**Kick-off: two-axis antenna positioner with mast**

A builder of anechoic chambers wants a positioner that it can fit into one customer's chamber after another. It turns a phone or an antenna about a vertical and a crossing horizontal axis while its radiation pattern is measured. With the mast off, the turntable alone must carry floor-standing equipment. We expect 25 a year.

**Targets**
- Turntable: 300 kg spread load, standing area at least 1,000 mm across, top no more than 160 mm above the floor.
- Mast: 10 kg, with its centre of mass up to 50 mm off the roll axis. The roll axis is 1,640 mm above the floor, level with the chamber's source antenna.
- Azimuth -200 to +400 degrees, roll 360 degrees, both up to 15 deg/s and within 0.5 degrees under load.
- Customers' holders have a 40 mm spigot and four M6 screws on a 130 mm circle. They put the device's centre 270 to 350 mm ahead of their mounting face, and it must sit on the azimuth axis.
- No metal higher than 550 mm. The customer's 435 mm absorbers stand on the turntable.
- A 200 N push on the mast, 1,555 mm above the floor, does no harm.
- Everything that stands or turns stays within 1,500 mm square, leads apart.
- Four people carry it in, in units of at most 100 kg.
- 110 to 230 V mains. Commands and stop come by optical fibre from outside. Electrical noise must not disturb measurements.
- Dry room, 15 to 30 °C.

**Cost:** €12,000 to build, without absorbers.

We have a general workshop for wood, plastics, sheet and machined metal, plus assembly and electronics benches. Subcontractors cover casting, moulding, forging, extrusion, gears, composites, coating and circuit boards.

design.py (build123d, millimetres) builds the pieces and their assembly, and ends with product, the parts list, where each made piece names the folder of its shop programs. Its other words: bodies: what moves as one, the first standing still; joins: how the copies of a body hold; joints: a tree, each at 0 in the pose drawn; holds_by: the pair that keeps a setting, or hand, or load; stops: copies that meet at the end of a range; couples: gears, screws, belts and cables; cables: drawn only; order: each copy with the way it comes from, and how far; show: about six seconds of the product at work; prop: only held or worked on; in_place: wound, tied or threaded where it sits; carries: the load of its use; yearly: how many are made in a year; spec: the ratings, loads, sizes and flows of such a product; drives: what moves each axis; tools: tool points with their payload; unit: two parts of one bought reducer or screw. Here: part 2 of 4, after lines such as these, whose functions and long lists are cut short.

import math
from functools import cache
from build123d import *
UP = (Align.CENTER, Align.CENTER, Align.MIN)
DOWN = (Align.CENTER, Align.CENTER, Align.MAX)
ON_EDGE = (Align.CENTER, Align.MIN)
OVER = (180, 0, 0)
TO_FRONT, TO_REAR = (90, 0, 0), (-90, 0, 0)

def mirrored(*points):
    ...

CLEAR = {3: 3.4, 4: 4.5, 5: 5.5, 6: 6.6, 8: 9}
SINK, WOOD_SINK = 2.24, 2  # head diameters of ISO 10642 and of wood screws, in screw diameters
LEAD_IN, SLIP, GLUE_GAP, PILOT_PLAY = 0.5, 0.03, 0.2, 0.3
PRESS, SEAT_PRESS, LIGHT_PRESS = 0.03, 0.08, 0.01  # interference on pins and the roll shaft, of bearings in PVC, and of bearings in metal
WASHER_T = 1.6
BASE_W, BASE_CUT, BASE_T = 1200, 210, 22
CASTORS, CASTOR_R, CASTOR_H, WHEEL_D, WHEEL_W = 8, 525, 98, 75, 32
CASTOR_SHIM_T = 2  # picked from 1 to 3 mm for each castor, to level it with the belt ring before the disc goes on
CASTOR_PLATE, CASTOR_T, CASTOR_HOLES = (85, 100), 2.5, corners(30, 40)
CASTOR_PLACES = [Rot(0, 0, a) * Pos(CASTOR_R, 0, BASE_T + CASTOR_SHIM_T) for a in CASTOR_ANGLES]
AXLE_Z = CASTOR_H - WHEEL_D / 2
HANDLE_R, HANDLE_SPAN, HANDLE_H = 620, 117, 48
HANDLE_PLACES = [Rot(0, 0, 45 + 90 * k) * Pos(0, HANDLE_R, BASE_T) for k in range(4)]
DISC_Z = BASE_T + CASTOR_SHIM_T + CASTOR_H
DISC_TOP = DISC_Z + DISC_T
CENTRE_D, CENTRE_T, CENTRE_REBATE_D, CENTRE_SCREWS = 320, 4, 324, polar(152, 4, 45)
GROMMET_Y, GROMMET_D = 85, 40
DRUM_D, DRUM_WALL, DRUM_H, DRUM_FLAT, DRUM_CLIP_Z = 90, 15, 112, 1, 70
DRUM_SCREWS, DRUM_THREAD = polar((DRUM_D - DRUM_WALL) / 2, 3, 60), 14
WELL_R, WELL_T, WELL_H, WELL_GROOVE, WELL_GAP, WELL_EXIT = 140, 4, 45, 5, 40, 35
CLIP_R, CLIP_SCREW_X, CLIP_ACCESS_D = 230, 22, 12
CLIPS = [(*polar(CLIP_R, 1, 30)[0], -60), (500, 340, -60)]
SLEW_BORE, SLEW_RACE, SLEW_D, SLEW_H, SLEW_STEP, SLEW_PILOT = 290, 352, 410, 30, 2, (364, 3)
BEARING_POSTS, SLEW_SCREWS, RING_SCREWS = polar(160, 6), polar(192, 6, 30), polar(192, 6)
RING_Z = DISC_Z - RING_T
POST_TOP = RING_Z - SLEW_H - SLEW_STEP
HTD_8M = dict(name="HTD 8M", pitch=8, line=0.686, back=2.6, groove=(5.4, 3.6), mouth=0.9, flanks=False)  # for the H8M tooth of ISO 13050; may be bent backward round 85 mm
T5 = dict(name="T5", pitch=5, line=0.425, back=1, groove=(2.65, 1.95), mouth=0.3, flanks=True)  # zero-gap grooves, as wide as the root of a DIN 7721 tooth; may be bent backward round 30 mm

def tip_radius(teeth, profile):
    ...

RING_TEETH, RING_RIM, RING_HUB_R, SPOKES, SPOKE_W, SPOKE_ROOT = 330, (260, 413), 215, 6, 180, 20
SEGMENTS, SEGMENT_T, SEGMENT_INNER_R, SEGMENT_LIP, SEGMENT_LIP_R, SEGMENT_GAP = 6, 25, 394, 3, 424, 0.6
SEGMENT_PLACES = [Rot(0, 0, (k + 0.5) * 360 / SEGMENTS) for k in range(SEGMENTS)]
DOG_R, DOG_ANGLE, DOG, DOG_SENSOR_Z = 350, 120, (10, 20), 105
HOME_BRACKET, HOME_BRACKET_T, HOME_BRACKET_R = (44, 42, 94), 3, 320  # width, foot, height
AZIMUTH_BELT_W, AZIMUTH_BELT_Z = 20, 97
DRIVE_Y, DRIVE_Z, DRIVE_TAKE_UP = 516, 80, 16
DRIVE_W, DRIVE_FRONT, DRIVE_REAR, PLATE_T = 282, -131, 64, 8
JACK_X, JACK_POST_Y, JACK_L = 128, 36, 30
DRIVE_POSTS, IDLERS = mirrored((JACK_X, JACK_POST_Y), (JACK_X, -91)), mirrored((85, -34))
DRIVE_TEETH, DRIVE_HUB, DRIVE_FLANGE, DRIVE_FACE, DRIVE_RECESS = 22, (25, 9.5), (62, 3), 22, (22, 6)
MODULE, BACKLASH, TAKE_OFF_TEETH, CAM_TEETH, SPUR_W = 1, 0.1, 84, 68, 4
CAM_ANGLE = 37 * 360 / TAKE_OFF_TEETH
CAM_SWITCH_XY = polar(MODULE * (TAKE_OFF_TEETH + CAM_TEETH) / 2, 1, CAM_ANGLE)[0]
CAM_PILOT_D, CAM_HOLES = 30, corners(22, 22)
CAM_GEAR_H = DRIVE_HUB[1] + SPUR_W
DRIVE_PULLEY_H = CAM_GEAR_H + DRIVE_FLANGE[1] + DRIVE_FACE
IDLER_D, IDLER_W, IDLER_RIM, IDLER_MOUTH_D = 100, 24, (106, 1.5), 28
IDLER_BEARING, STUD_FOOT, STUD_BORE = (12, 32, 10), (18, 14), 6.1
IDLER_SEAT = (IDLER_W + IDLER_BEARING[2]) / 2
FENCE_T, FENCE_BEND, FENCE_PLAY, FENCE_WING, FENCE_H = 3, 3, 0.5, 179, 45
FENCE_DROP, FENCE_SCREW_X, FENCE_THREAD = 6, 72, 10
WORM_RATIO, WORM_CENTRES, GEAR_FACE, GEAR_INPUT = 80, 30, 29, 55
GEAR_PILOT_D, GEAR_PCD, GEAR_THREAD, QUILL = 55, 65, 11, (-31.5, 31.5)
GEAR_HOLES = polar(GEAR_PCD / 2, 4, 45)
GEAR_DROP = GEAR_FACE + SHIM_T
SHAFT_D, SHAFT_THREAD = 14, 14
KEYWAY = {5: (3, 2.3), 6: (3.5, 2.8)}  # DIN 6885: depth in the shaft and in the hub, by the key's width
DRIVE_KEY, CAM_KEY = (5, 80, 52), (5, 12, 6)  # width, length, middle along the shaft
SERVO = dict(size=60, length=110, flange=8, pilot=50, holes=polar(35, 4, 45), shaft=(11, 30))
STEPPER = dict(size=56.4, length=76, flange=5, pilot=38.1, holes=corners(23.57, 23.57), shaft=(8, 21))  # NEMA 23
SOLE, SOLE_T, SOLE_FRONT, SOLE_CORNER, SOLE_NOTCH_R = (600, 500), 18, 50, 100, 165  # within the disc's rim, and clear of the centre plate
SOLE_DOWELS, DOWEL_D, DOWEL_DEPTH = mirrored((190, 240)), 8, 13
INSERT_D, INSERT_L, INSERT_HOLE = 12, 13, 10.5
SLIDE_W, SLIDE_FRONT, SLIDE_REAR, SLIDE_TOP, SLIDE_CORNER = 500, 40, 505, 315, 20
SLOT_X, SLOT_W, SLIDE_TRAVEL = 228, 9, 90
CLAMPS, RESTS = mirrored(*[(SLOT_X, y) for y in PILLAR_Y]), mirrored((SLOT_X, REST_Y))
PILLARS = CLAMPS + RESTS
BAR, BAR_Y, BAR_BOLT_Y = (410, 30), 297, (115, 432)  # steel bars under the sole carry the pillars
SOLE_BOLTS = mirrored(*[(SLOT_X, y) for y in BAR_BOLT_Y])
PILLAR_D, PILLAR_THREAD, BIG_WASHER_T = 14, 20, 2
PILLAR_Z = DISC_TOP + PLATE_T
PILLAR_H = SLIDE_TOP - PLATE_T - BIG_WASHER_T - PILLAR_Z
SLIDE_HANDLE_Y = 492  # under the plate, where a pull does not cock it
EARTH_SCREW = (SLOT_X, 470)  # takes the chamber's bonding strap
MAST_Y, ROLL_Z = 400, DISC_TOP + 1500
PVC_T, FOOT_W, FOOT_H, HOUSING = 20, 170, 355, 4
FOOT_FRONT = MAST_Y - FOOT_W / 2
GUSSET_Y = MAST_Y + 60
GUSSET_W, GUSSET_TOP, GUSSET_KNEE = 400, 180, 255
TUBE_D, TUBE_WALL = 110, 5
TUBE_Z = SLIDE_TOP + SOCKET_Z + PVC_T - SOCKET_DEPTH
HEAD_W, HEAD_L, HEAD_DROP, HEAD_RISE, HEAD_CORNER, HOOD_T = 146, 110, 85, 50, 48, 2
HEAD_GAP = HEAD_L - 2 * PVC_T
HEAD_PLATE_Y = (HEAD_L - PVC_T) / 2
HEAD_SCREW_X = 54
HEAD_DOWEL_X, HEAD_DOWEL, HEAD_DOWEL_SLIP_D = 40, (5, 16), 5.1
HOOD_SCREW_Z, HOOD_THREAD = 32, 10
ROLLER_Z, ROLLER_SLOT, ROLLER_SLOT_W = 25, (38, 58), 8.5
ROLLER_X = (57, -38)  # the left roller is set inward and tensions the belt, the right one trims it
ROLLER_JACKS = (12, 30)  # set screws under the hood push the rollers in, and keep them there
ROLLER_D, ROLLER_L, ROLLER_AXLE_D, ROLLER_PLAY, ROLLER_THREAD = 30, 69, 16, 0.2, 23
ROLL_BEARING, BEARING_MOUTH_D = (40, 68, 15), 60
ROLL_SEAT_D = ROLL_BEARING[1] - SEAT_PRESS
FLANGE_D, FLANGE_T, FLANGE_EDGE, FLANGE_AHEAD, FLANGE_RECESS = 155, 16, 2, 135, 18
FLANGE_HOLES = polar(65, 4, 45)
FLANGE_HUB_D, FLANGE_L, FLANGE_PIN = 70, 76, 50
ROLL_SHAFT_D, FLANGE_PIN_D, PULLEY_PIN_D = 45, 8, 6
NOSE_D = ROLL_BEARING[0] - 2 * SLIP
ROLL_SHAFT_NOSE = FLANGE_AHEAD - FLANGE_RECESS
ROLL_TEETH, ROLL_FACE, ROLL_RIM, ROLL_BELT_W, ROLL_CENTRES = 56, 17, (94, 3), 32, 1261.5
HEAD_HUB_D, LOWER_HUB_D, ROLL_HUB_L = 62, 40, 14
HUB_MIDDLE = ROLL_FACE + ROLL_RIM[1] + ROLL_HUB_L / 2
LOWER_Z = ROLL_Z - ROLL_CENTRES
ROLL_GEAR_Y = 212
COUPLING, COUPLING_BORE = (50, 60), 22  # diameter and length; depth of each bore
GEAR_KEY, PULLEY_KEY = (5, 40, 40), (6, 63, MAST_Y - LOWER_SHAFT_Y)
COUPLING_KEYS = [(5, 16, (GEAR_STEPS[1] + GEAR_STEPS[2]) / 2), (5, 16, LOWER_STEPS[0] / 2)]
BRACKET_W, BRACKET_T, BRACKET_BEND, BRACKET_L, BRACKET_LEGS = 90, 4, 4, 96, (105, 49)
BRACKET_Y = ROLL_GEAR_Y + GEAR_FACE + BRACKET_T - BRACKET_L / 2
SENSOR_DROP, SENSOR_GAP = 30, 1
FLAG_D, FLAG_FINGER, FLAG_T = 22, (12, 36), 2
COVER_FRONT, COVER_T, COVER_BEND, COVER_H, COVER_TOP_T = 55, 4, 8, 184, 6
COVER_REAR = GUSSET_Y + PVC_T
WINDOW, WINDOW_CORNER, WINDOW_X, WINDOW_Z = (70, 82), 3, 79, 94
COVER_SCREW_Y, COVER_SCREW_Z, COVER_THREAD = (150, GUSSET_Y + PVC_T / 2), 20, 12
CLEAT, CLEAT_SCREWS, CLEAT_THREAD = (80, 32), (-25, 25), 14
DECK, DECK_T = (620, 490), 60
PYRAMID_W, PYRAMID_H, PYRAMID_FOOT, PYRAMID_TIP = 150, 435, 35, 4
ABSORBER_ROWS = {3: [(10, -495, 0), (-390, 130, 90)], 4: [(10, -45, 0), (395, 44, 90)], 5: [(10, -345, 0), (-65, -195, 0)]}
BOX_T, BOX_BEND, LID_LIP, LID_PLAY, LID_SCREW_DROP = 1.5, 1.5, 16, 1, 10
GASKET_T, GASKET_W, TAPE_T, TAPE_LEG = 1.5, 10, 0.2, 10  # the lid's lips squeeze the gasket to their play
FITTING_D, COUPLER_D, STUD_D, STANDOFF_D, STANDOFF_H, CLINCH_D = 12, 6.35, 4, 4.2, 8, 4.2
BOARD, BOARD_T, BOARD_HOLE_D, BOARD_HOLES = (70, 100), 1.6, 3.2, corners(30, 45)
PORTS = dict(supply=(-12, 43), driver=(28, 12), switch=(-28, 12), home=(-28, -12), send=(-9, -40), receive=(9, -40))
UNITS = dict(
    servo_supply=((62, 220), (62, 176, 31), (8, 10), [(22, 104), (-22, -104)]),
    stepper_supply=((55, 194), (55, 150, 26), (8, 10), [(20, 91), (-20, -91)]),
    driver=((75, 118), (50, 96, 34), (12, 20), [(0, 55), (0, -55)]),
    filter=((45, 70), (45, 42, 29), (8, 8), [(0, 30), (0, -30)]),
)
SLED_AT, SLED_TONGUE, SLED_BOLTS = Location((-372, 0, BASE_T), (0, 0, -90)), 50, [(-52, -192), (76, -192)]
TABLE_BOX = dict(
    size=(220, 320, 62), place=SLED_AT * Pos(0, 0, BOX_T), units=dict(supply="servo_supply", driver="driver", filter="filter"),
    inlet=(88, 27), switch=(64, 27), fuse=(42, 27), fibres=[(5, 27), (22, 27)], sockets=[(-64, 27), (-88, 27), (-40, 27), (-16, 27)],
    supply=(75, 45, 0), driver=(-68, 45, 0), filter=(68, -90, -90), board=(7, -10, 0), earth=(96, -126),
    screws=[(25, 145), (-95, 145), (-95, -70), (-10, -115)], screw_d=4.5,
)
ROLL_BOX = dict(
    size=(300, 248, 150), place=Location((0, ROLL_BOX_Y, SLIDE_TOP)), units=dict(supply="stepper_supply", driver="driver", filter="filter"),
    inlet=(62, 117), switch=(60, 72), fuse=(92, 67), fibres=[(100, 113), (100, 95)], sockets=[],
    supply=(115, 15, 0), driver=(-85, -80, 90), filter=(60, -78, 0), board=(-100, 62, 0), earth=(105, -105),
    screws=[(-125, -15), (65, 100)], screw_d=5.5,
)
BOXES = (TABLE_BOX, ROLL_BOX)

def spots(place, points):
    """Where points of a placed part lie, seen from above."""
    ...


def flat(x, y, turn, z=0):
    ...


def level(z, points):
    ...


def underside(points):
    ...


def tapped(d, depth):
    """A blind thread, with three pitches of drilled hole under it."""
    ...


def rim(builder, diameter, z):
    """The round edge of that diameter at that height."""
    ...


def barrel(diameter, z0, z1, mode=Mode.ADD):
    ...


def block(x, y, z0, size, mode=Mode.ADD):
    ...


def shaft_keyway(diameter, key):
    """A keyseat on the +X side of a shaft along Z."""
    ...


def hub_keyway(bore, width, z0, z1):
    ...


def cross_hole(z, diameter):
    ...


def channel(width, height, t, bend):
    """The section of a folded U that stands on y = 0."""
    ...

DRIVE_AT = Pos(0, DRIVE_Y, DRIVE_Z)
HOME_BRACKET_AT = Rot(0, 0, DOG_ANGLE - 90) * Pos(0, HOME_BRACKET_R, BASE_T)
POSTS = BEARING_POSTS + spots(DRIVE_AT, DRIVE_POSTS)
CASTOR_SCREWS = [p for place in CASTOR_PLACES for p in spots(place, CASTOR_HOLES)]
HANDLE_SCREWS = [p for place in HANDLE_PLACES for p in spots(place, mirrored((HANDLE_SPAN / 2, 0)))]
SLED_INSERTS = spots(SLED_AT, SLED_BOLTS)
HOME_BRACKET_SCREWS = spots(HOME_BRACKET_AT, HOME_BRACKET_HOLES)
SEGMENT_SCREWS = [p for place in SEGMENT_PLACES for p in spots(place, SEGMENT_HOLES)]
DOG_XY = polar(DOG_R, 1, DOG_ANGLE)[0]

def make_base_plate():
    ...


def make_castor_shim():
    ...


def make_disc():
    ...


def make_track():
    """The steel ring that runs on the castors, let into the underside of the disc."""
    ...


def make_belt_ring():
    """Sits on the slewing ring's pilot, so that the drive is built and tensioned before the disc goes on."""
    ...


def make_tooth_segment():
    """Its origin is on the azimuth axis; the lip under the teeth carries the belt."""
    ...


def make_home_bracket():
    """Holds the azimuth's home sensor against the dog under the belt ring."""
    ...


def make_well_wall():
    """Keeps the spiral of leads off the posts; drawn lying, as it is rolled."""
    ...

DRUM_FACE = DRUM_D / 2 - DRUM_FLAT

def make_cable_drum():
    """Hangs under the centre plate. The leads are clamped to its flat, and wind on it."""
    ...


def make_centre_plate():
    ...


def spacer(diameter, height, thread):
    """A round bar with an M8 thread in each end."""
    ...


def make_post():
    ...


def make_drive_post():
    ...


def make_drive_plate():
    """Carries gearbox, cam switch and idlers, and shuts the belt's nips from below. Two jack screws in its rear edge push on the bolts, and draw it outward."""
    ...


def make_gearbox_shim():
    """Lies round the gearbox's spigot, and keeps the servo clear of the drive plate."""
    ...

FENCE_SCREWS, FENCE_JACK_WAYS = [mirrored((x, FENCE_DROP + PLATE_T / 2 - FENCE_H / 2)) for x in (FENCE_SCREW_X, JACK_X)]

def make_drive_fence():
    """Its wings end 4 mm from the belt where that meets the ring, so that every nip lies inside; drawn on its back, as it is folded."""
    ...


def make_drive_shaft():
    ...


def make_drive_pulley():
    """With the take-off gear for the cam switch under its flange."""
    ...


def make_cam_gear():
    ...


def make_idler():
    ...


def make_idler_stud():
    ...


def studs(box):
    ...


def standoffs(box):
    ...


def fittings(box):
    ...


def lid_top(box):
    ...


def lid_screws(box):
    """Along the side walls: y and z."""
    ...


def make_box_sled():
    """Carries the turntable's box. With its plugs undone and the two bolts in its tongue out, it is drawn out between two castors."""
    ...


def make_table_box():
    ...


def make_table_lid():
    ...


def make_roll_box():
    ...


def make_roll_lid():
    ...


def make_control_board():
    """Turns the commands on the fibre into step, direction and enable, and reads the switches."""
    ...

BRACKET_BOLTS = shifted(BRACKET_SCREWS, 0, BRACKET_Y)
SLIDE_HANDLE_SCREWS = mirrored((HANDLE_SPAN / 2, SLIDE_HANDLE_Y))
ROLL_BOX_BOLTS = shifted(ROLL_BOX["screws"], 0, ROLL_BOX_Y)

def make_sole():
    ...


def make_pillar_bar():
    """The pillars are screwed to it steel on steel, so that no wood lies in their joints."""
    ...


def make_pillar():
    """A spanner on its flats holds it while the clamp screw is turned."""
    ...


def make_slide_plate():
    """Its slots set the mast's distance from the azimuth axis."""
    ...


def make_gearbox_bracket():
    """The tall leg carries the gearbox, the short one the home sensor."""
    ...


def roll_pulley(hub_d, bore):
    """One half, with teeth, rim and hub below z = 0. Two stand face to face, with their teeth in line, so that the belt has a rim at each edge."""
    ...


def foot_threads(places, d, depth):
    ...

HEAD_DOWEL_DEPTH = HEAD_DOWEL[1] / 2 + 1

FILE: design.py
# ---- Head

def make_head_plate():
    """Its origin is on the roll axis; the bearing seat opens to the inside."""
    with BuildPart() as plate:
        with BuildSketch() as outline:
            with Locations((0, -HEAD_DROP)):
                Rectangle(HEAD_W, HEAD_DROP + HEAD_RISE, align=ON_EDGE)
            fillet(outline.vertices().group_by(Axis.Y)[-1], HEAD_CORNER)
            with Locations(*mirrored((sum(ROLLER_SLOT) / 2, ROLLER_Z - HEAD_DROP))):
                SlotCenterToCenter(ROLLER_SLOT[1] - ROLLER_SLOT[0], ROLLER_SLOT_W, mode=Mode.SUBTRACT)
        extrude(amount=PVC_T)
        with Locations((0, 0, PVC_T)):
            CounterBoreHole(BEARING_MOUTH_D / 2, ROLL_SEAT_D / 2, ROLL_BEARING[2])
        chamfer(rim(plate, ROLL_SEAT_D, PVC_T), LEAD_IN)
        with Locations(*[Location((side * HEAD_SCREW_X, -HEAD_DROP, PVC_T / 2), TO_FRONT) for side in (1, -1)]):
            Hole(6 / 2, ROLLER_Z)
        with Locations(*[Location((side * HEAD_DOWEL_X, -HEAD_DROP, PVC_T / 2), TO_FRONT) for side in (1, -1)]):
            Hole(HEAD_DOWEL_SLIP_D / 2, HEAD_DOWEL_DEPTH)
        with Locations(*[Location((side * HEAD_W / 2, HOOD_SCREW_Z - HEAD_DROP, PVC_T / 2), (0, side * 90, 0)) for side in (1, -1)]):
            tapped(4, HOOD_THREAD)
        with Locations(*[Location((side * HEAD_W / 2, ROLLER_Z - HEAD_DROP, PVC_T / 2), (0, side * 90, 0)) for side in (1, -1)]):
            Hole(5 / 2, HEAD_W / 2 - ROLLER_SLOT[1])
    return plate.part


HOOD_H = HEAD_DROP + HEAD_RISE + HOOD_T


def make_hood():
    """Drawn on its back, as it is bent."""
    with BuildPart() as hood:
        extrude(Plane.XZ * channel(HEAD_W + 2 * HOOD_T, HOOD_H, HOOD_T, HEAD_CORNER), amount=HEAD_L / 2, both=True)
        with BuildSketch(Plane.YZ):
            with Locations(*mirrored((HEAD_PLATE_Y, HOOD_H - HOOD_SCREW_Z))):
                Circle(CLEAR[4] / 2)
        extrude(amount=HEAD_W, both=True, mode=Mode.SUBTRACT)
    return hood.part


def make_roll_shaft():
    """Along z toward the flange, with the mast's axis at z = 0."""
    seat = ROLL_BEARING[0] + PRESS
    with BuildPart() as shaft:
        barrel(seat, -HEAD_L / 2, HEAD_L / 2)
        barrel(ROLL_SHAFT_D - 2 * SLIP, -HEAD_GAP / 2, HEAD_GAP / 2)
        barrel(NOSE_D, HEAD_L / 2, ROLL_SHAFT_NOSE)
        chamfer(rim(shaft, seat, -HEAD_L / 2) + rim(shaft, NOSE_D, ROLL_SHAFT_NOSE), 1)
        for z in (-HUB_MIDDLE, HUB_MIDDLE):
            cross_hole(z, PULLEY_PIN_D - PRESS)
        cross_hole(FLANGE_AHEAD - FLANGE_PIN, FLANGE_PIN_D - PRESS)
    return shaft.part


@cache
def make_head_pulley():
    with BuildPart() as pulley:
        end = roll_pulley(HEAD_HUB_D, ROLL_SHAFT_D)
        chamfer(rim(pulley, ROLL_SHAFT_D, 0) + rim(pulley, HEAD_HUB_D, end), LEAD_IN)
        cross_hole(-HUB_MIDDLE, PULLEY_PIN_D)
    return pulley.part


def make_roller():
    with BuildPart() as roller:
        barrel(ROLLER_D, 0, ROLLER_L)
        Hole(ROLLER_AXLE_D / 2)
        chamfer(roller.edges().filter_by(GeomType.CIRCLE), LEAD_IN)
    return roller.part


def make_roller_axle():
    return spacer(ROLLER_AXLE_D - ROLLER_PLAY, HEAD_GAP, ROLLER_THREAD)


def make_flange():
    """Its face is z = 0. It is pressed on the shaft and pinned; holders centre in the recess and screw into the four M6 threads."""
    seat = NOSE_D - SEAT_PRESS
    with BuildPart() as flange:
        barrel(FLANGE_D, -FLANGE_T, 0)
        fillet(flange.edges().filter_by(GeomType.CIRCLE), FLANGE_EDGE)
        barrel(FLANGE_HUB_D, -FLANGE_L, -FLANGE_T)
        CounterBoreHole(seat / 2, ROLL_BEARING[0] / 2, FLANGE_RECESS)
        chamfer(rim(flange, ROLL_BEARING[0], 0) + rim(flange, seat, -FLANGE_L) + rim(flange, FLANGE_HUB_D, -FLANGE_L), 1)
        with Locations(*FLANGE_HOLES):
            Hole(6 / 2)
        cross_hole(-FLANGE_PIN, FLANGE_PIN_D)
    return flange.part


# ---- Drive cover; its origin is at the middle of the front's lower edge

COVER_W, COVER_L = GUSSET_W + 2 * COVER_T, COVER_REAR - COVER_FRONT


def make_cover_wall():
    with BuildPart() as wall:
        extrude(channel(COVER_W, COVER_L, COVER_T, COVER_BEND), amount=COVER_H)
        with BuildSketch(Plane.XZ):
            with Locations((WINDOW_X, WINDOW_Z)):
                RectangleRounded(*WINDOW, WINDOW_CORNER)
        extrude(amount=-COVER_T, mode=Mode.SUBTRACT)
        with BuildSketch(Plane.YZ):
            with Locations(*[(y - COVER_FRONT, COVER_SCREW_Z) for y in COVER_SCREW_Y]):
                Circle(CLEAR[5] / 2)
        extrude(amount=COVER_W, both=True, mode=Mode.SUBTRACT)
    return wall.part


def make_cover_top():
    """Carries the flat absorber, and is notched round the foot."""
    with BuildPart() as top:
        with BuildSketch() as outline:
            Rectangle(COVER_W, GUSSET_Y - COVER_FRONT, align=ON_EDGE)
            fillet(outline.vertices().group_by(Axis.Y)[0], COVER_BEND + COVER_T)
            with Locations((0, FOOT_FRONT - COVER_FRONT - 1)):
                Rectangle(FOOT_W + 2, FOOT_W, align=ON_EDGE, mode=Mode.SUBTRACT)
        extrude(amount=COVER_TOP_T)
    return top.part


def make_cleat():
    """Takes the cover's front screw on each side"""
    with BuildPart() as cleat:
        block(0, CLEAT[1] / 2, 0, (*CLEAT, PVC_T))
        with Locations((0, COVER_SCREW_Z)):
            Hole(5 / 2)
        foot_threads(CLEAT_SCREWS, 5, CLEAT_THREAD)
    return cleat.part


# ---- Standard parts

HEAD_SIZES = {
    "ISO4762": {4: (7, 4), 5: (8.5, 5), 6: (10, 6), 8: (13, 8)},
    "ISO7380": {5: (9.5, 2.75), 6: (10.5, 3.3), 8: (14, 4.4)},
    "ISO7045": {3: (5.6, 2.4), 4: (8, 3.1), 5: (9.5, 3.7)},
    "TAPPING": {4.2: (8, 3.5), 5.5: (10.4, 4.5)},
}
HEX_KEY = {4: 3, 5: 4, 6: 5, 8: 6}


def hexagon(flats, z0, z1, mode=Mode.ADD):
    with BuildSketch(Plane.XY.offset(z0)) as outline:
        RegularPolygon(flats / 2, 6, major_radius=False)
    extrude(outline.sketch, amount=z1 - z0, mode=mode)


def shank(d, length, pointed):
    tip = 1.2 * d if pointed else 0.1 * d
    barrel(d, tip - length, 0)
    with Locations((0, 0, -length)):
        Cone(0.2 if pointed else d / 2 - tip, d / 2, tip, align=UP)


def cross_recess(d, top):
    for size in ((d, d / 4, d / 3), (d / 4, d, d / 3)):
        block(0, 0, top - d / 3, size, Mode.SUBTRACT)


@cache
def screw(kind, d, length):
    with BuildPart() as part:
        shank(d, length, kind in ("WOOD", "TAPPING"))
        if kind in ("ISO10642", "WOOD"):
            top, head = 0, d * (SINK if kind == "ISO10642" else WOOD_SINK)
            Cone(d / 2, head / 2, (head - d) / 2, align=DOWN)
        elif kind == "ISO4017":
            top = 5.3
            hexagon(13, 0, top)
        else:
            head, top = HEAD_SIZES[kind][d]
            barrel(head, 0, top)
            fillet(rim(part, head, top), top * (0.1 if kind == "ISO4762" else 0.6))
        if kind in ("ISO7045", "TAPPING", "WOOD"):
            cross_recess(d, top)
        elif kind != "ISO4017":
            hexagon(HEX_KEY[d] - (kind != "ISO4762"), top - 0.4 * d, top, Mode.SUBTRACT)
    return part.part


@cache
def set_screw(d, length):
    with BuildPart() as part:
        shank(d, length, False)
        hexagon(d / 2, -d / 2, 0, Mode.SUBTRACT)
    return part.part


@cache
def ring(bore, outside, height):
    """A washer, a standoff, an insert or one ring of a bearing."""
    with BuildPart() as part:
        barrel(outside, 0, height)
        Hole(bore / 2)
    return part.part


def bearing_ring(sizes, outer):
    bore, outside, width = sizes
    split = bore + 0.32 * (outside - bore)
    return ring(split + 0.1, outside, width) if outer else ring(bore, split, width)


@cache
def nut(d, flats, height):
    with BuildPart() as part:
        hexagon(flats, 0, height)
        Hole(d / 2)
    return part.part


@cache
def pin(d, length):
    with BuildPart() as part:
        barrel(d, 0, length)
        chamfer(part.edges().filter_by(GeomType.CIRCLE), d / 10)
    return part.part


@cache
def clinch_nut():
    with BuildPart() as part:
        barrel(CLINCH_D, -0.9, 0)
        barrel(6.3, 0, 1.5)
        Hole(3 / 2)
    return part.part


def key(sizes):
    """A parallel key, lying along z on the plane x = 0."""
    width, length, _ = sizes
    with BuildPart() as part:
        with BuildSketch(Plane.YZ):
            SlotOverall(length, width, rotation=90)
        extrude(amount=width)
    return part.part


def key_place(diameter, sizes):
    return Pos(diameter / 2 - KEYWAY[sizes[0]][0], 0, sizes[2])


# ---- Bought units

@cache
def castor_fork():
    """A pressed fixed castor, wheel up, with its axle along x."""
    edge, cheek = CASTOR_PLATE[0] / 2, WHEEL_W / 2 + 2.2
    with BuildPart() as fork:
        with BuildSketch(Plane.XZ) as section:
            inner = [(edge - CASTOR_T, 0), (edge - CASTOR_T, 9), (cheek, 46), (cheek, CASTOR_H)]
            Polygon(*[(x + CASTOR_T, z + (z > 0)) for x, z in inner], *reversed(inner), align=None)
            fillet(section.vertices().filter_by(lambda v: 5 < v.Y < 50), 14)
            mirror(about=Plane.YZ)
        extrude(amount=CASTOR_PLATE[1] / 2, both=True)
        with BuildSketch(Plane.YZ):
            Polygon((-33, 0), (33, 0), (14.4, AXLE_Z + 4), (-14.4, AXLE_Z + 4), align=None)
            with Locations((0, AXLE_Z)):
                Circle(15)
        extrude(amount=edge, both=True, mode=Mode.INTERSECT)
        with BuildSketch(Plane.XY.offset(6)):
            with Locations((edge - 6, 0)):
                Ellipse(7, 14)
        with BuildSketch(Plane.XY.offset(48)):
            with Locations((cheek + 3, 0)):
                Ellipse(2, 6)
        mirror(loft(), about=Plane.YZ)
        with BuildSketch():
            RectangleRounded(*CASTOR_PLATE, 8)
            with Locations(*CASTOR_HOLES):
                Circle(CLEAR[6] / 2, mode=Mode.SUBTRACT)
        extrude(amount=CASTOR_T)
        with BuildSketch(Plane.YZ.offset(cheek + CASTOR_T), Plane.YZ.offset(-cheek - CASTOR_T - 5)):
            with Locations((0, AXLE_Z)):
                RegularPolygon(7.5, 6)
        extrude(amount=5)
        with Locations(Location((0, 0, AXLE_Z), (0, 90, 0))):
            Cylinder(6, 2 * cheek)
    return fork.part


@cache
def castor_wheel():
    with BuildPart() as wheel:
        Cylinder(WHEEL_D / 2, WHEEL_W)
        fillet(wheel.edges().filter_by(GeomType.CIRCLE), 3)
        barrel(WHEEL_D - 14, 5, WHEEL_W, Mode.SUBTRACT)
        barrel(WHEEL_D - 14, -WHEEL_W, -5, Mode.SUBTRACT)
        Cylinder(12, WHEEL_W + 4)
        Hole(6.05)
    return wheel.part


@cache
def handle():
    with BuildPart() as bow:
        with BuildLine(Plane.XZ) as path:
            FilletPolyline((-HANDLE_SPAN / 2, 0), (-HANDLE_SPAN / 2, HANDLE_H - 6), (HANDLE_SPAN / 2, HANDLE_H - 6), (HANDLE_SPAN / 2, 0), radius=16)
        with BuildSketch():
            with Locations((-HANDLE_SPAN / 2, 0)):
                RectangleRounded(12, 25, 5)
        sweep(path=path.line)
        with underside(mirrored((HANDLE_SPAN / 2, 0))):
            Hole(6 / 2, 16)
    return bow.part


def slewing_ring(outer):
    """Each ring stands on its own z = 0; the outer one rides higher."""
    with BuildPart() as part:
        if outer:
            barrel(SLEW_D, 0, SLEW_H)
            barrel(SLEW_PILOT[0], SLEW_H, SLEW_H + SLEW_PILOT[1])
            Hole(SLEW_RACE / 2 + 0.05)
            barrel(SLEW_RACE + 8.1, 10 - SLEW_STEP - 0.05, 22 - SLEW_STEP + 0.05, Mode.SUBTRACT)
            with level(SLEW_H, SLEW_SCREWS + RING_SCREWS):
                Hole(8 / 2, 22)
        else:
            barrel(SLEW_RACE, 0, SLEW_H)
            barrel(SLEW_RACE + 8, 10, 22)
            Hole(SLEW_BORE / 2)
            with level(SLEW_H, BEARING_POSTS):
                CounterBoreHole(CLEAR[8] / 2, 7.5, 9)
    return part.part


MOTOR_ON_GEARBOX = Location((WORM_CENTRES, -GEAR_INPUT, 0), TO_REAR)


def gearbox_housing(motor):
    """Output along z, worm along y, motor at -y."""
    with BuildPart() as housing:
        with BuildSketch() as outline:
            with Locations((8.5, 0)):
                Rectangle(97, 80)
            chamfer(outline.vertices(), 6)
        extrude(amount=GEAR_FACE - 4, both=True)
        Cylinder(38, 2 * GEAR_FACE)
        barrel(GEAR_PILOT_D, GEAR_FACE, QUILL[1])
        barrel(47, GEAR_FACE, QUILL[1], Mode.SUBTRACT)
        with Locations(MOTOR_ON_GEARBOX):
            Box(60, 60, 8, align=UP)
            barrel(44, 8, 16)
            barrel(motor["pilot"] + 0.05, 0, 3.5, Mode.SUBTRACT)
            barrel(20.1, 0, 76, Mode.SUBTRACT)
            barrel(12.1, 76, 90.2, Mode.SUBTRACT)
            with Locations(*motor["holes"]):
                barrel(5, 0, 8, Mode.SUBTRACT)
        Cylinder(24, 20.2, mode=Mode.SUBTRACT)
        Hole(12.55)
        with level(GEAR_FACE, GEAR_HOLES):
            Hole(6 / 2, GEAR_THREAD)
    return housing.part


@cache
def worm_wheel():
    with BuildPart() as wheel:
        barrel(25, *QUILL)
        Cylinder(WORM_CENTRES - 7.3, 20)
        Hole(SHAFT_D / 2)
        hub_keyway(SHAFT_D, GEAR_KEY[0], *QUILL)
    return wheel.part


def motor_shaft(motor, mode=Mode.ADD):
    """Round, with a flat that drives the worm."""
    d, length = motor["shaft"]
    with BuildSketch(Plane.XY.offset(4)) as section:
        Circle(d / 2)
        with Locations((d - 1, 0)):
            Rectangle(d, d, mode=Mode.SUBTRACT)
    extrude(section.sketch, amount=length - 4, mode=mode)


def worm(motor):
    with BuildPart() as part:
        barrel(20, 4, 35)
        barrel(14, 35, 76)
        barrel(12, 76, 90)
        motor_shaft(motor, Mode.SUBTRACT)
    return part.part


def motor_stator(motor, sockets):
    """Flange at z = 0, body below it; the last 20 mm are the rear bearing shield, and on the servo the encoder."""
    size, length = motor["size"], motor["length"]
    with BuildPart() as stator:
        with BuildSketch():
            RectangleRounded(size, size, 4)
        extrude(amount=-length)
        with level(-length, [(1.12 * x, 1.12 * y) for x, y in motor["holes"]]):
            Cylinder(10, length - motor["flange"], align=UP, mode=Mode.SUBTRACT)
        barrel(motor["pilot"], 0, 2)
        barrel(33, 20 - length, -12, Mode.SUBTRACT)
        barrel(motor["shaft"][0] + 0.1, 6 - length, 2, Mode.SUBTRACT)
        with Locations(*motor["holes"]):
            Hole(CLEAR[5] / 2)
        for x, y, z in sockets:
            with Locations((x, y, z)):
                Box(16, 16, 14)
    return stator.part


def motor_rotor(motor):
    with BuildPart() as rotor:
        barrel(32, 20.2 - motor["length"], -12.2)
        barrel(motor["shaft"][0], 7 - motor["length"], 4)
        motor_shaft(motor)
    return rotor.part


SERVO_SOCKETS, STEPPER_SOCKETS = [(-34, 0, -60), (-34, 0, -98)], [(0, 30, -66)]
HUB_Z = QUILL[1] - GEAR_DROP
CAM_GLAND, CAM_SHAFT_TOP = (0, -43, -40), HUB_Z + CAM_GEAR_H - 0.2


def cam_switch_case():
    with BuildPart() as case:
        with BuildSketch():
            RectangleRounded(58, 58, 5)
        extrude(amount=-55)
        barrel(CAM_PILOT_D, 0, 2.5)
        with BuildSketch(Plane(CAM_GLAND, z_dir=(0, 1, 0))):
            RegularPolygon(7.5, 6, major_radius=False)
        extrude(amount=15)
        barrel(18.1, -20.1, 2.5, Mode.SUBTRACT)
        barrel(DRIVE_HUB[0] + 1, -1.5, 2.5, Mode.SUBTRACT)
        with Locations(*CAM_HOLES):
            Hole(5 / 2, 10)
    return case.part


def cam_switch_shaft():
    shoulder, top = HUB_Z, CAM_SHAFT_TOP
    with BuildPart() as shaft:
        barrel(18, -20, shoulder)
        barrel(SHAFT_D - SLIP, shoulder, top)
        with Locations((0, 0, top)):
            Hole(5 / 2, SHAFT_THREAD)
        shaft_keyway(SHAFT_D, CAM_KEY)
    return shaft.part


def coupling():
    """Its two keyed clamp hubs, their screws and the slider between them are drawn in one"""
    diameter, length = COUPLING
    with BuildPart() as part:
        barrel(diameter, 0, length)
        for z in (0, length - COUPLING_BORE):
            barrel(SHAFT_D, z, z + COUPLING_BORE, Mode.SUBTRACT)
            hub_keyway(SHAFT_D, COUPLING_KEYS[0][0], z, z + COUPLING_BORE)
    return part.part


def belt(wheels, profile, width):
    """A belt round wheels (x, y, radius) that are listed anticlockwise; a negative radius is a roller on its back. Its teeth are left off"""
    def face(lift):
        rounds = [(Vector(x, y), (r if r > 0 else r - profile["back"]) + lift) for x, y, r in wheels]
        normals = [math.atan2((b - a).Y, (b - a).X) - math.acos((p - q) / (b - a).length) for (a, p), (b, q) in zip(rounds, rounds[1:] + rounds[:1])]
        on = lambda k, angle: rounds[k][0] + Vector(math.cos(angle), math.sin(angle)) * rounds[k][1]
        with BuildSketch() as loop:
            with BuildLine():
                for k, leave in enumerate(normals):
                    come = normals[k - 1]
                    wrap = (leave - come) % math.tau if rounds[k][1] > 0 else -((come - leave) % math.tau)
                    ThreePointArc(on(k, come), on(k, come + wrap / 2), on(k, leave))
                    Line(on(k, leave), on((k + 1) % len(rounds), leave))
            make_face()
        return loop.sketch

    with BuildPart() as band:
        extrude(face(profile["back"]), amount=width, dir=(0, 0, 1))
        extrude(face(0), amount=width, dir=(0, 0, 1), mode=Mode.SUBTRACT)
    return band.part


def azimuth_belt():
    right, left = [(x, DRIVE_Y + y, -IDLER_D / 2) for x, y in IDLERS]
    return belt([(0, 0, tip_radius(RING_TEETH, HTD_8M)), right, (0, DRIVE_Y, tip_radius(DRIVE_TEETH, HTD_8M)), left], HTD_8M, AZIMUTH_BELT_W)


def roll_belt():
    right, left = [(x, ROLLER_Z - HEAD_DROP, -ROLLER_D / 2) for x in ROLLER_X]
    return belt([(0, -ROLL_CENTRES, tip_radius(ROLL_TEETH, T5)), right, (0, 0, tip_radius(ROLL_TEETH, T5)), left], T5, ROLL_BELT_W)


@cache
def absorber_row(count):
    """Foam pyramids on one foot."""
    with BuildPart() as row:
        Box(count * PYRAMID_W, PYRAMID_W, PYRAMID_FOOT, align=UP)
        for k in range(count):
            x = (k - (count - 1) / 2) * PYRAMID_W
            with BuildSketch(Plane((x, 0, PYRAMID_FOOT))):
                Rectangle(PYRAMID_W - 1, PYRAMID_W - 1)
            with BuildSketch(Plane((x, 0, PYRAMID_H))):
                Rectangle(PYRAMID_TIP, PYRAMID_TIP)
            loft()
    return row.part


def flat_absorber():
    with BuildPart() as deck:
        block(0, -DECK[1] / 2, 0, (*DECK, DECK_T))
        block(0, 0, 0, (FOOT_W + 1, 2 * (GUSSET_Y - FOOT_FRONT) + 1, DECK_T), Mode.SUBTRACT)
    return deck.part


def supply_terminals(name):
    y = UNITS[name][1][1] / 2 + 5
    return dict(live=(-9, -y, 14), neutral=(0, -y, 14), earth=(9, -y, 14), driver=(7, y, 14), board=(-7, y, 14))


TERMINALS = dict(
    servo_supply=supply_terminals("servo_supply"), stepper_supply=supply_terminals("stepper_supply"),
    driver=dict(supply=(31, 36, 20), motor=(31, 12, 20), encoder=(31, -12, 20), board=(31, -36, 20)),
    filter=dict(live=(-15, -25, 20), neutral=(15, -25, 20), live_out=(-15, 25, 20), neutral_out=(15, 25, 20)),
)


@cache
def unit(name):
    """Power supply, motor driver or mains filter: a case on a plate with two ears, and its terminals."""
    plate, case, terminal, ears = UNITS[name]
    with BuildPart() as part:
        Box(*plate, 2, align=UP)
        Box(*case, align=UP)
        if name != "filter":
            with Locations((0, 0, case[2])):
                with GridLocations(8, 0, 5, 1):
                    Box(4, case[1], 4, align=DOWN, mode=Mode.SUBTRACT)
        for x, y, z in TERMINALS[name].values():
            block(x, y, 0, (*terminal, z))
        with Locations(*ears):
            Hole(CLEAR[4] / 2)
    return part.part


SOCKET_TAIL, SOCKET_NOSE, ROUND_PLUG_SEAT, ROUND_PLUG_L = 8, 12, 5, 40


@cache
def round_socket():
    """An M12 panel connector, IEC 61076-2; the panel's face is z = 0."""
    with BuildPart() as part:
        barrel(FITTING_D, -SOCKET_TAIL, SOCKET_NOSE)
        hexagon(15, 0, 3)
    return part.part


@cache
def round_plug():
    with BuildPart() as part:
        barrel(15, 0, 12)
        barrel(13, 12, 26)
        with Locations((0, 0, 26)):
            Cone(6.5, 4.5, ROUND_PLUG_L - 26, align=UP)
        barrel(FITTING_D, 0, SOCKET_NOSE - ROUND_PLUG_SEAT, Mode.SUBTRACT)
    return part.part


def lid_gasket(box):
    """Stuck round the top of the walls, with the lid's screws through it."""
    width, length, _ = box["size"]
    with BuildPart() as gasket:
        with BuildSketch():
            RectangleRounded(width + 2 * GASKET_T, length + 2 * GASKET_T, BOX_BEND + GASKET_T)
            RectangleRounded(width, length, BOX_BEND, mode=Mode.SUBTRACT)
        extrude(amount=GASKET_W / 2, both=True)
        with BuildSketch(Plane.YZ):
            with Locations(*[(y, 0) for y, _ in lid_screws(box)]):
                Circle(CLEAR[3] / 2)
        extrude(amount=width, both=True, mode=Mode.SUBTRACT)
    return gasket.part


def corner_tape(box):
    """Folded into an inside corner, which is its origin."""
    with BuildPart() as tape:
        for size in ((TAPE_LEG, TAPE_T), (TAPE_T, TAPE_LEG)):
            Box(*size, box["size"][2] - BOX_T - BOX_BEND, align=Align.MIN)
    return tape.part


FITTING_DEPTH = 26


@cache
def panel_fitting(lever):
    """A fuse holder, or with its lever a toggle switch; the panel's face is z = 0."""
    with BuildPart() as part:
        barrel(FITTING_D, -9, 0)
        barrel(10, -FITTING_DEPTH, -9)
        barrel(15, 0, 3)
        barrel(5 if lever else 11, 3, 16 if lever else 7)
    return part.part


PLUG_SEAT, PLUG_L = 7, 32


@cache
def fibre_coupler():
    with BuildPart() as part:
        barrel(COUPLER_D, -9, 11)
        hexagon(9, 0, 2.5)
        barrel(4, -16, -9)
    return part.part


@cache
def fibre_plug():
    with BuildPart() as part:
        hexagon(8, 0, 8)
        with Locations((0, 0, 8)):
            Cone(3.5, 2.5, PLUG_L - 8, align=UP)
        barrel(COUPLER_D, 0, 11 - PLUG_SEAT, Mode.SUBTRACT)
    return part.part


SOCKET_H, OPTIC = 10, (10, 18, 8)


@cache
def socket(poles):
    """A shrouded header with its keyed plug in it."""
    with BuildPart() as part:
        Box(2.5 * poles + 2.4, 5.8, 7, align=UP)
        Box(2.5 * poles + 0.7, 4.1, SOCKET_H, align=UP)
    return part.part


@cache
def optic():
    with BuildPart() as part:
        Box(*OPTIC, align=UP)
    return part.part


EARTH_LUG = (-9, 0, 10)


@cache
def earth_terminal():
    with BuildPart() as part:
        barrel(9, 0, 2)
        block(EARTH_LUG[0] / 2, 0, 0, (-EARTH_LUG[0], 6, 2))
        block(EARTH_LUG[0], 0, 0, (3, 6, EARTH_LUG[2]))
        Hole(4.3 / 2)
    return part.part


SENSOR_L = 42


@cache
def home_sensor():
    with BuildPart() as part:
        barrel(8, -SENSOR_L, 0)
    return part.part


@cache
def mains_plug():
    """Lies on the floor, with its lead leaving toward -x at the origin."""
    with BuildPart() as plug:
        with Locations(Rot(0, 90, 0)):
            Cone(5, 8, 20, align=UP)
            with Locations((0, 0, 20)):
                Cone(11, 18, 22, align=UP)
            barrel(36, 42, 60)
            with Locations((0, 9.5), (0, -9.5)):
                barrel(4.8, 60, 79)
    return plug.part


def grommet():
    with BuildPart() as part:
        barrel(GROMMET_D, 0, CENTRE_T)
        barrel(GROMMET_D + 2, -2, 0)
        barrel(GROMMET_D + 6, CENTRE_T, CENTRE_T + 2)
        Hole(GROMMET_D / 2 - 4)
    return part.part


@cache
def glide():
    with BuildPart() as part:
        barrel(24, 0, BIG_WASHER_T)
        shank(8, 15, False)
    return part.part


@cache
def cable_clip():
    with BuildPart() as clip:
        Box(2 * CLIP_SCREW_X + 12, 14, 3, align=UP)
        Box(30, 14, 10, align=UP)
        Box(24, 14, 7, align=UP, mode=Mode.SUBTRACT)
        with Locations(*mirrored((CLIP_SCREW_X, 0))):
            Hole(CLEAR[4] / 2)
    return clip.part


# ---- Places

def on_level(z, points, turn=(0, 0, 0)):
    return [Location((x, y, z), turn) for x, y in points]


def facing(origin, along, across):
    """A place whose z runs along, and whose x lies across."""
    return Location(Plane(origin, x_dir=across, z_dir=along))


def panel(box, points, out=0):
    return [box["place"] * Location((x, -box["size"][1] / 2 - out, z), TO_FRONT) for x, z in points]


def behind_panel(box, points):
    return [place * Rot(*OVER) for place in panel(box, points, -BOX_T)]


def in_box(box, z, points):
    return [box["place"] * Pos(x, y, z) for x, y in points]


def on_floor(box, name, z=BOX_T):
    return box["place"] * flat(*box[name], z)


def on_board(port, turn=0):
    return [on_floor(box, "board", STANDOFF_H + BOARD_T) * flat(*PORTS[port], turn) for box in BOXES]


def in_corners(box):
    x, y = [side / 2 - BOX_T for side in box["size"][:2]]
    return [box["place"] * flat(u, v, 90 * k, BOX_T + BOX_BEND) for k, (u, v) in enumerate([(-x, -y), (x, -y), (x, y), (-x, y)])]


def on_walls(box, out):
    return [box["place"] * Location((side * (box["size"][0] / 2 + out), y, z), (0, side * 90, 0)) for side in (1, -1) for y, z in lid_screws(box)]


GEARBOX_AT = DRIVE_AT * Pos(0, 0, -GEAR_DROP)
SERVO_AT = GEARBOX_AT * MOTOR_ON_GEARBOX
CAM_SWITCH_AT = DRIVE_AT * Pos(*CAM_SWITCH_XY)
DRIVE_SHAFT_AT = GEARBOX_AT * Pos(0, 0, QUILL[0])
CAM_SHAFT_AT = CAM_SWITCH_AT * Rot(0, 0, CAM_ANGLE + 180 / CAM_TEETH)  # a gap of its gear faces a tooth of the pulley's
SHAFT_ENDS_AT = [DRIVE_AT * Pos(0, 0, HUB_Z + DRIVE_PULLEY_H - DRIVE_RECESS[1]), CAM_SHAFT_AT * Pos(0, 0, HUB_Z + CAM_GEAR_H)]
IDLERS_AT = [DRIVE_AT * Pos(*p, PLATE_T + STUD_FOOT[1]) for p in IDLERS]
FENCE_AT = DRIVE_AT * Location((0, DRIVE_REAR + FENCE_T, FENCE_H / 2 - FENCE_DROP), TO_FRONT)
JACKS_AT = [DRIVE_AT * Location((x, y, PLATE_T / 2), TO_REAR) for x, y in mirrored((JACK_X, JACK_POST_Y + 4 + JACK_L))]
WELL_AT = Rot(0, 0, WELL_EXIT + WELL_GAP / 2 + 180) * Location((-WELL_R - WELL_T, 0, BASE_T - WELL_GROOVE), TO_FRONT)
DRUM_AT = Pos(0, 0, DISC_TOP - CENTRE_T - DRUM_H)
CLIPS_AT = [flat(*clip, BASE_T) for clip in CLIPS] + [DRUM_AT * facing((DRUM_FACE, 0, DRUM_CLIP_Z), (1, 0, 0), (0, 0, 1))]
DOG_SENSOR_AT = lambda r: HOME_BRACKET_AT * Location((0, r - HOME_BRACKET_R, DOG_SENSOR_Z - BASE_T), TO_REAR)
WHEELS_AT = [place * Location((0, 0, AXLE_Z), (0, 90, 0)) for place in CASTOR_PLACES]
ROLL_GEAR_AT = facing((0, ROLL_GEAR_Y, LOWER_Z), (0, 1, 0), (0, 0, 1))
STEPPER_AT = ROLL_GEAR_AT * MOTOR_ON_GEARBOX
LOWER_AT = lambda y: facing((0, y, LOWER_Z), (0, 1, 0), (0, 0, -1))
HEAD_AT = facing((0, MAST_Y, ROLL_Z), (0, -1, 0), (1, 0, 0))
HALVES = (Rot(0, 0, 0), Rot(*OVER))
ROLLERS_AT = [HEAD_AT * Pos(x, ROLLER_Z - HEAD_DROP) for x in ROLLER_X]
ROLLER_JACKS_AT = [[place * Rot(0, way, 0) * Pos(u, 0, 4 + length) for u in (-HEAD_PLATE_Y, HEAD_PLATE_Y)] for place, way, length in zip(ROLLERS_AT, (90, -90), ROLLER_JACKS)]
MAST_PIN_AT = lambda z: Location((0, MAST_Y + TUBE_D / 2 - TUBE_WALL, TUBE_Z + z), TO_REAR)
FLAG_Y = ROLL_GEAR_Y + QUILL[0] - FLAG_T
SENSOR_AT = lambda y: Location((0, y, LOWER_Z - SENSOR_DROP), TO_REAR)

SENSORS_AT = [SENSOR_AT(FLAG_Y - SENSOR_GAP), DOG_SENSOR_AT(DOG_R - DOG[0] / 2 - SENSOR_GAP)]
SENSOR_NUTS_AT = [SENSOR_AT(BRACKET_Y - BRACKET_L / 2 + y) for y in (BRACKET_T, -4)] + [DOG_SENSOR_AT(HOME_BRACKET_R + r) for r in (HOME_BRACKET_T, -4)]
SLIDE_Z = SLIDE_TOP - PLATE_T
MAINS_PLUGS_AT = [flat(-670, 230, 90, 18), flat(150, 635, 180, 18)]
FIBRE_ENDS_AT = [Location((x, 240, 4), TO_FRONT) for x in (-630, -642)] + [Location((120, y, 4), (0, 90, 90)) for y in (675, 665)]

if __name__ == "__main__":
    assembly = Compound(children=[
        Pos(0, 0, 0) * make_base_plate(),  # Base plate-1
        *[place * handle() for place in [*HANDLE_PLACES, Location((0, SLIDE_HANDLE_Y, SLIDE_Z), OVER)]],  # Handle
        *[place * screw("ISO10642", 6, 35) for place in on_level(0, HANDLE_SCREWS, OVER)],  # Handle screw
        *[place * Pos(0, 0, -CASTOR_SHIM_T) * make_castor_shim() for place in CASTOR_PLACES],  # Castor shim
        *[place * castor_fork() for place in CASTOR_PLACES],  # Castor fork
        *[place * castor_wheel() for place in WHEELS_AT],  # Castor wheel
        *[place * screw("TAPPING", 5.5, 22) for place in on_level(BASE_T + CASTOR_SHIM_T + CASTOR_T, CASTOR_SCREWS)],  # Castor screw
        *[place * make_post() for place in on_level(BASE_T, BEARING_POSTS)],  # Post
        *[place * make_drive_post() for place in on_level(BASE_T, spots(DRIVE_AT, DRIVE_POSTS))],  # Drive post
        *[place * screw("ISO10642", 8, 40) for place in on_level(0, POSTS, OVER)],  # Post screw
        WELL_AT * make_well_wall(),  # Well wall-1
        Pos(0, 0, POST_TOP) * slewing_ring(False),  # Slewing inner ring-1
        Pos(0, 0, POST_TOP + SLEW_STEP) * slewing_ring(True),  # Slewing outer ring-1
        *[place * screw("ISO4762", 8, 35) for place in on_level(POST_TOP + SLEW_H - 9, BEARING_POSTS)],  # Slewing ring screw
        DRIVE_AT * make_drive_plate(),  # Drive plate-1
        *[DRIVE_AT * place * ring(8.4, 16, WASHER_T) for place in on_level(PLATE_T, DRIVE_POSTS)],  # Drive plate washer
        *[DRIVE_AT * place * screw("ISO4017", 8, 25) for place in on_level(PLATE_T + WASHER_T, DRIVE_POSTS)],  # Drive plate bolt
        *[place * set_screw(5, JACK_L) for place in JACKS_AT],  # Jack screw
        GEARBOX_AT * gearbox_housing(SERVO),  # Azimuth gearbox-1
        GEARBOX_AT * Pos(0, 0, GEAR_FACE) * make_gearbox_shim(),  # Gearbox shim-1
        GEARBOX_AT * worm_wheel(),  # Azimuth worm wheel-1
        SERVO_AT * worm(SERVO),  # Azimuth worm-1
        *[GEARBOX_AT * place * screw("ISO10642", 6, 20) for place in on_level(GEAR_DROP + PLATE_T, GEAR_HOLES)],  # Azimuth gearbox screw
        SERVO_AT * motor_stator(SERVO, SERVO_SOCKETS),  # Servo stator-1
        SERVO_AT * motor_rotor(SERVO),  # Servo rotor-1
        *[SERVO_AT * place * screw("ISO4762", 5, 16) for place in on_level(-SERVO["flange"], SERVO["holes"], OVER)],  # Servo screw
        DRIVE_SHAFT_AT * make_drive_shaft(),  # Drive shaft-1
        DRIVE_SHAFT_AT * key_place(SHAFT_D, DRIVE_KEY) * key(DRIVE_KEY),  # Drive key-1
        CAM_SWITCH_AT * cam_switch_case(),  # Cam switch-1
        CAM_SHAFT_AT * cam_switch_shaft(),  # Cam switch shaft-1
        CAM_SHAFT_AT * key_place(SHAFT_D, CAM_KEY) * key(CAM_KEY),  # Cam switch key-1
        *[CAM_SWITCH_AT * place * screw("ISO10642", 5, 16) for place in on_level(PLATE_T, CAM_HOLES)],  # Cam switch screw
        DRIVE_AT * Pos(0, 0, HUB_Z) * make_drive_pulley(),  # Drive pulley-1
        CAM_SHAFT_AT * Pos(0, 0, HUB_Z) * make_cam_gear(),  # Cam gear-1
        *[place * ring(6.4, 18, WASHER_T) for place in SHAFT_ENDS_AT],  # Pulley washer
        *[place * Pos(0, 0, WASHER_T) * screw("ISO7380", 5, 12) for place in SHAFT_ENDS_AT],  # Pulley screw
        *[place * Pos(0, 0, -STUD_FOOT[1]) * make_idler_stud() for place in IDLERS_AT],  # Idler stud
        *[place * bearing_ring(IDLER_BEARING, False) for place in IDLERS_AT],  # Idler inner ring
        *[place * bearing_ring(IDLER_BEARING, True) for place in IDLERS_AT],  # Idler outer ring
        *[place * Pos(0, 0, IDLER_BEARING[2] - IDLER_SEAT) * make_idler() for place in IDLERS_AT],  # Idler
        *[place * Pos(0, 0, IDLER_BEARING[2]) * ring(6.4, 18, WASHER_T) for place in IDLERS_AT],  # Idler washer
        *[place * Pos(0, 0, IDLER_BEARING[2] + WASHER_T) * screw("ISO7380", 6, 35) for place in IDLERS_AT],  # Idler screw
        Pos(0, 0, AZIMUTH_BELT_Z) * azimuth_belt(),  # Azimuth belt-1
        FENCE_AT * make_drive_fence(),  # Drive fence-1
        *[FENCE_AT * place * screw("ISO7045", 4, 10) for place in on_level(0, FENCE_SCREWS, OVER)],  # Fence screw
        HOME_BRACKET_AT * make_home_bracket(),  # Home bracket-1
        *[place * screw("TAPPING", 4.2, 19) for place in on_level(BASE_T + HOME_BRACKET_T, HOME_BRACKET_SCREWS)],  # Home bracket screw
        *[place * ring(8, INSERT_D, INSERT_L) for place in on_level(BASE_T - INSERT_L, SLED_INSERTS)],  # Base insert
        SLED_AT * make_box_sled(),  # Box sled-1
        *[SLED_AT * place * screw("ISO4017", 8, 12) for place in on_level(BOX_T, SLED_BOLTS)],  # Sled bolt
        *[SLED_AT * place * pin(STUD_D, 12) for place in on_level(0, TABLE_BOX["screws"])],  # Sled stud
        TABLE_BOX["place"] * make_table_box(),  # Table box-1
        TABLE_BOX["place"] * Location((0, 0, lid_top(TABLE_BOX)), OVER) * make_table_lid(),  # Table lid-1
        TABLE_BOX["place"] * Pos(0, 0, lid_top(TABLE_BOX) - LID_SCREW_DROP) * lid_gasket(TABLE_BOX),  # Table gasket-1
        *[place * corner_tape(TABLE_BOX) for place in in_corners(TABLE_BOX)],  # Table corner tape
        *[place * nut(4, 7, 3.2) for place in in_box(TABLE_BOX, BOX_T, TABLE_BOX["screws"])],  # Sled nut
        on_floor(TABLE_BOX, "supply") * unit("servo_supply"),  # Servo supply-1
        on_floor(TABLE_BOX, "driver") * unit("driver"),  # Servo driver-1
        on_floor(ROLL_BOX, "supply") * unit("stepper_supply"),  # Stepper supply-1
        on_floor(ROLL_BOX, "driver") * unit("driver"),  # Stepper driver-1
        *[on_floor(box, "filter") * unit("filter") for box in BOXES],  # Mains filter
        *[place * pin(STUD_D, 12) for box in BOXES for place in in_box(box, 0, studs(box))],  # Stud
        *[place * nut(4, 7, 3.2) for box in BOXES for place in in_box(box, BOX_T + 2, studs(box))],  # Stud nut
        *[place * earth_terminal() for box in BOXES for place in in_box(box, BOX_T, [box["earth"]])],  # Earth terminal
        *[place * ring(3, STANDOFF_D, STANDOFF_H) for box in BOXES for place in in_box(box, 0, standoffs(box))],  # Standoff
        *[on_floor(box, "board", STANDOFF_H) * make_control_board() for box in BOXES],  # Control board
        *[place * screw("ISO7045", 3, 6) for box in BOXES for place in in_box(box, STANDOFF_H + BOARD_T, standoffs(box))],  # Board screw
        *[place * socket(2) for place in on_board("supply")],  # Supply socket
        *[place * socket(8) for place in on_board("driver", 90)],  # Driver socket
        *[place * socket(4) for place in on_board("switch", 90)],  # Switch socket
        *[place * socket(3) for place in on_board("home", 90)],  # Home socket
        *[place * optic() for place in on_board("send")],  # Fibre transmitter
        *[place * optic() for place in on_board("receive")],  # Fibre receiver
        *[panel(box, [box["inlet"]])[0] * round_socket() for box in BOXES],  # Mains inlet
        *[panel(box, [box["inlet"]], ROUND_PLUG_SEAT)[0] * round_plug() for box in BOXES],  # Mains coupler
        panel(TABLE_BOX, TABLE_BOX["sockets"])[0] * round_socket(),  # Motor socket-1
        panel(TABLE_BOX, TABLE_BOX["sockets"], ROUND_PLUG_SEAT)[0] * round_plug(),  # Motor plug-1
        *[place * round_socket() for place in panel(TABLE_BOX, TABLE_BOX["sockets"][1:])],  # Signal socket
        *[place * round_plug() for place in panel(TABLE_BOX, TABLE_BOX["sockets"][1:], ROUND_PLUG_SEAT)],  # Signal plug
        *[place * panel_fitting(True) for box in BOXES for place in panel(box, [box["switch"]])],  # Mains switch
        *[place * panel_fitting(False) for box in BOXES for place in panel(box, [box["fuse"]])],  # Fuse holder
        *[place * nut(FITTING_D, 15, 4) for box in BOXES for place in behind_panel(box, fittings(box))],  # Panel nut
        *[place * fibre_coupler() for box in BOXES for place in panel(box, box["fibres"])],  # Fibre coupler
        *[place * nut(COUPLER_D, 9, 2.5) for box in BOXES for place in behind_panel(box, box["fibres"])],  # Coupler nut
        *[place * fibre_plug() for place in [panel(box, box["fibres"], PLUG_SEAT)[0] for box in BOXES] + FIBRE_ENDS_AT[0::2]],  # Red fibre plug
        *[place * fibre_plug() for place in [panel(box, box["fibres"], PLUG_SEAT)[1] for box in BOXES] + FIBRE_ENDS_AT[1::2]],  # Black fibre plug
        *[place * Rot(*OVER) * clinch_nut() for box in BOXES for place in on_walls(box, -BOX_T)],  # Clinch nut
        *[place * screw("ISO7045", 3, 6) for box in BOXES for place in on_walls(box, BOX_T + LID_PLAY)],  # Lid screw
        *[place * mains_plug() for place in MAINS_PLUGS_AT],  # Mains plug
        *[place * cable_clip() for place in CLIPS_AT],  # Cable clip
        *[clip * place * screw("TAPPING", 4.2, 19) for clip in CLIPS_AT for place in on_level(3, mirrored((CLIP_SCREW_X, 0)))],  # Clip screw
        Pos(0, 0, DISC_Z) * make_disc(),  # Disc-1
        Pos(0, 0, DISC_Z) * make_track(),  # Track-1
        Pos(0, 0, RING_Z) * make_belt_ring(),  # Belt ring-1
        *[place * Pos(0, 0, RING_Z - SEGMENT_T) * make_tooth_segment() for place in SEGMENT_PLACES],  # Tooth segment
        *[place * screw("ISO10642", 4, 16) for place in on_level(DISC_Z, SEGMENT_SCREWS)],  # Segment screw
        Pos(*DOG_XY, RING_Z - DOG[1]) * ring(4, *DOG),  # Home dog-1
        Pos(*DOG_XY, DISC_Z) * screw("ISO10642", 4, 16),  # Dog screw-1
        *[place * pin(DOWEL_D, 24) for place in on_level(DISC_TOP - 12, SOLE_DOWELS)],  # Dowel
        *[place * screw("ISO7380", 8, 16) for place in on_level(DISC_Z, RING_SCREWS)],  # Belt ring screw
        *[place * screw("ISO10642", 8, 40) for place in on_level(DISC_TOP, SLEW_SCREWS)],  # Disc screw
        Pos(0, 0, DISC_TOP - CENTRE_T) * make_centre_plate(),  # Centre plate-1
        Pos(0, GROMMET_Y, DISC_TOP - CENTRE_T) * grommet(),  # Grommet-1
        DRUM_AT * make_cable_drum(),  # Cable drum-1
        *[place * screw("ISO10642", 4, 16) for place in on_level(DISC_TOP, DRUM_SCREWS)],  # Drum screw
        *[place * screw("WOOD", 3, 16) for place in on_level(DISC_TOP, CENTRE_SCREWS)],  # Centre plate screw
        *[place * ring(8, INSERT_D, INSERT_L) for place in on_level(DISC_TOP - INSERT_L, SOLE_BOLTS)],  # Insert
        Pos(0, 0, DISC_TOP) * make_sole(),  # Sole-1
        *[place * ring(8.4, 24, BIG_WASHER_T) for place in on_level(DISC_TOP + SOLE_T, SOLE_BOLTS)],  # Sole washer
        *[place * screw("ISO4762", 8, 35) for place in on_level(DISC_TOP + SOLE_T + BIG_WASHER_T, SOLE_BOLTS)],  # Sole screw
        *[place * make_pillar_bar() for place in on_level(DISC_TOP, mirrored((SLOT_X, BAR_Y)))],  # Pillar bar
        *[place * make_pillar() for place in on_level(PILLAR_Z, PILLARS)],  # Pillar
        *[place * screw("ISO10642", 8, 25) for place in on_level(DISC_TOP, PILLARS, OVER)],  # Pillar screw
        *[place * glide() for place in on_level(PILLAR_Z + PILLAR_H, RESTS)],  # Glide
        *[place * ring(8.4, 24, BIG_WASHER_T) for place in on_level(PILLAR_Z + PILLAR_H, CLAMPS)],  # Slide washer
        *[place * ring(8.4, 16, WASHER_T) for place in on_level(SLIDE_TOP, CLAMPS)],  # Clamp washer
        *[place * screw("ISO4762", 8, 25) for place in on_level(SLIDE_TOP + WASHER_T, CLAMPS)],  # Clamp screw
        *[flat(*row, DISC_TOP) * absorber_row(3) for row in ABSORBER_ROWS[3]],  # Absorber row of three
        *[flat(*row, DISC_TOP) * absorber_row(4) for row in ABSORBER_ROWS[4]],  # Absorber row of four
        *[flat(*row, DISC_TOP) * absorber_row(5) for row in ABSORBER_ROWS[5]],  # Absorber row of five
        Pos(0, 0, SLIDE_Z) * make_slide_plate(),  # Slide plate-1
        Pos(*EARTH_SCREW, SLIDE_TOP) * ring(6.4, 12, WASHER_T),  # Earth washer-1
        Pos(*EARTH_SCREW, SLIDE_TOP + WASHER_T) * screw("ISO4762", 6, 8),  # Earth screw-1
        *[place * screw("ISO10642", 6, 20) for place in on_level(SLIDE_TOP, SLIDE_HANDLE_SCREWS)],  # Slide handle screw
        ROLL_BOX["place"] * make_roll_box(),  # Roll box-1
        ROLL_BOX["place"] * Location((0, 0, lid_top(ROLL_BOX)), OVER) * make_roll_lid(),  # Roll lid-1
        ROLL_BOX["place"] * Pos(0, 0, lid_top(ROLL_BOX) - LID_SCREW_DROP) * lid_gasket(ROLL_BOX),  # Roll gasket-1
        *[place * corner_tape(ROLL_BOX) for place in in_corners(ROLL_BOX)],  # Roll corner tape
        *[place * screw("ISO7380", 5, 8) for place in on_level(SLIDE_TOP + BOX_T, ROLL_BOX_BOLTS)],  # Roll box screw
        Pos(0, BRACKET_Y, SLIDE_TOP + BOX_T) * make_gearbox_bracket(),  # Gearbox bracket-1
        *[place * screw("ISO4762", 4, 14) for place in on_level(SLIDE_Z, BRACKET_BOLTS, OVER)],  # Bracket screw
        ROLL_GEAR_AT * gearbox_housing(STEPPER),  # Roll gearbox-1
        ROLL_GEAR_AT * Rot(0, 0, 180) * worm_wheel(),  # Roll worm wheel-1
        STEPPER_AT * worm(STEPPER),  # Roll worm-1
        *[ROLL_GEAR_AT * place * screw("ISO4762", 6, 14) for place in on_level(GEAR_FACE + BRACKET_T, GEAR_HOLES)],  # Roll gearbox screw
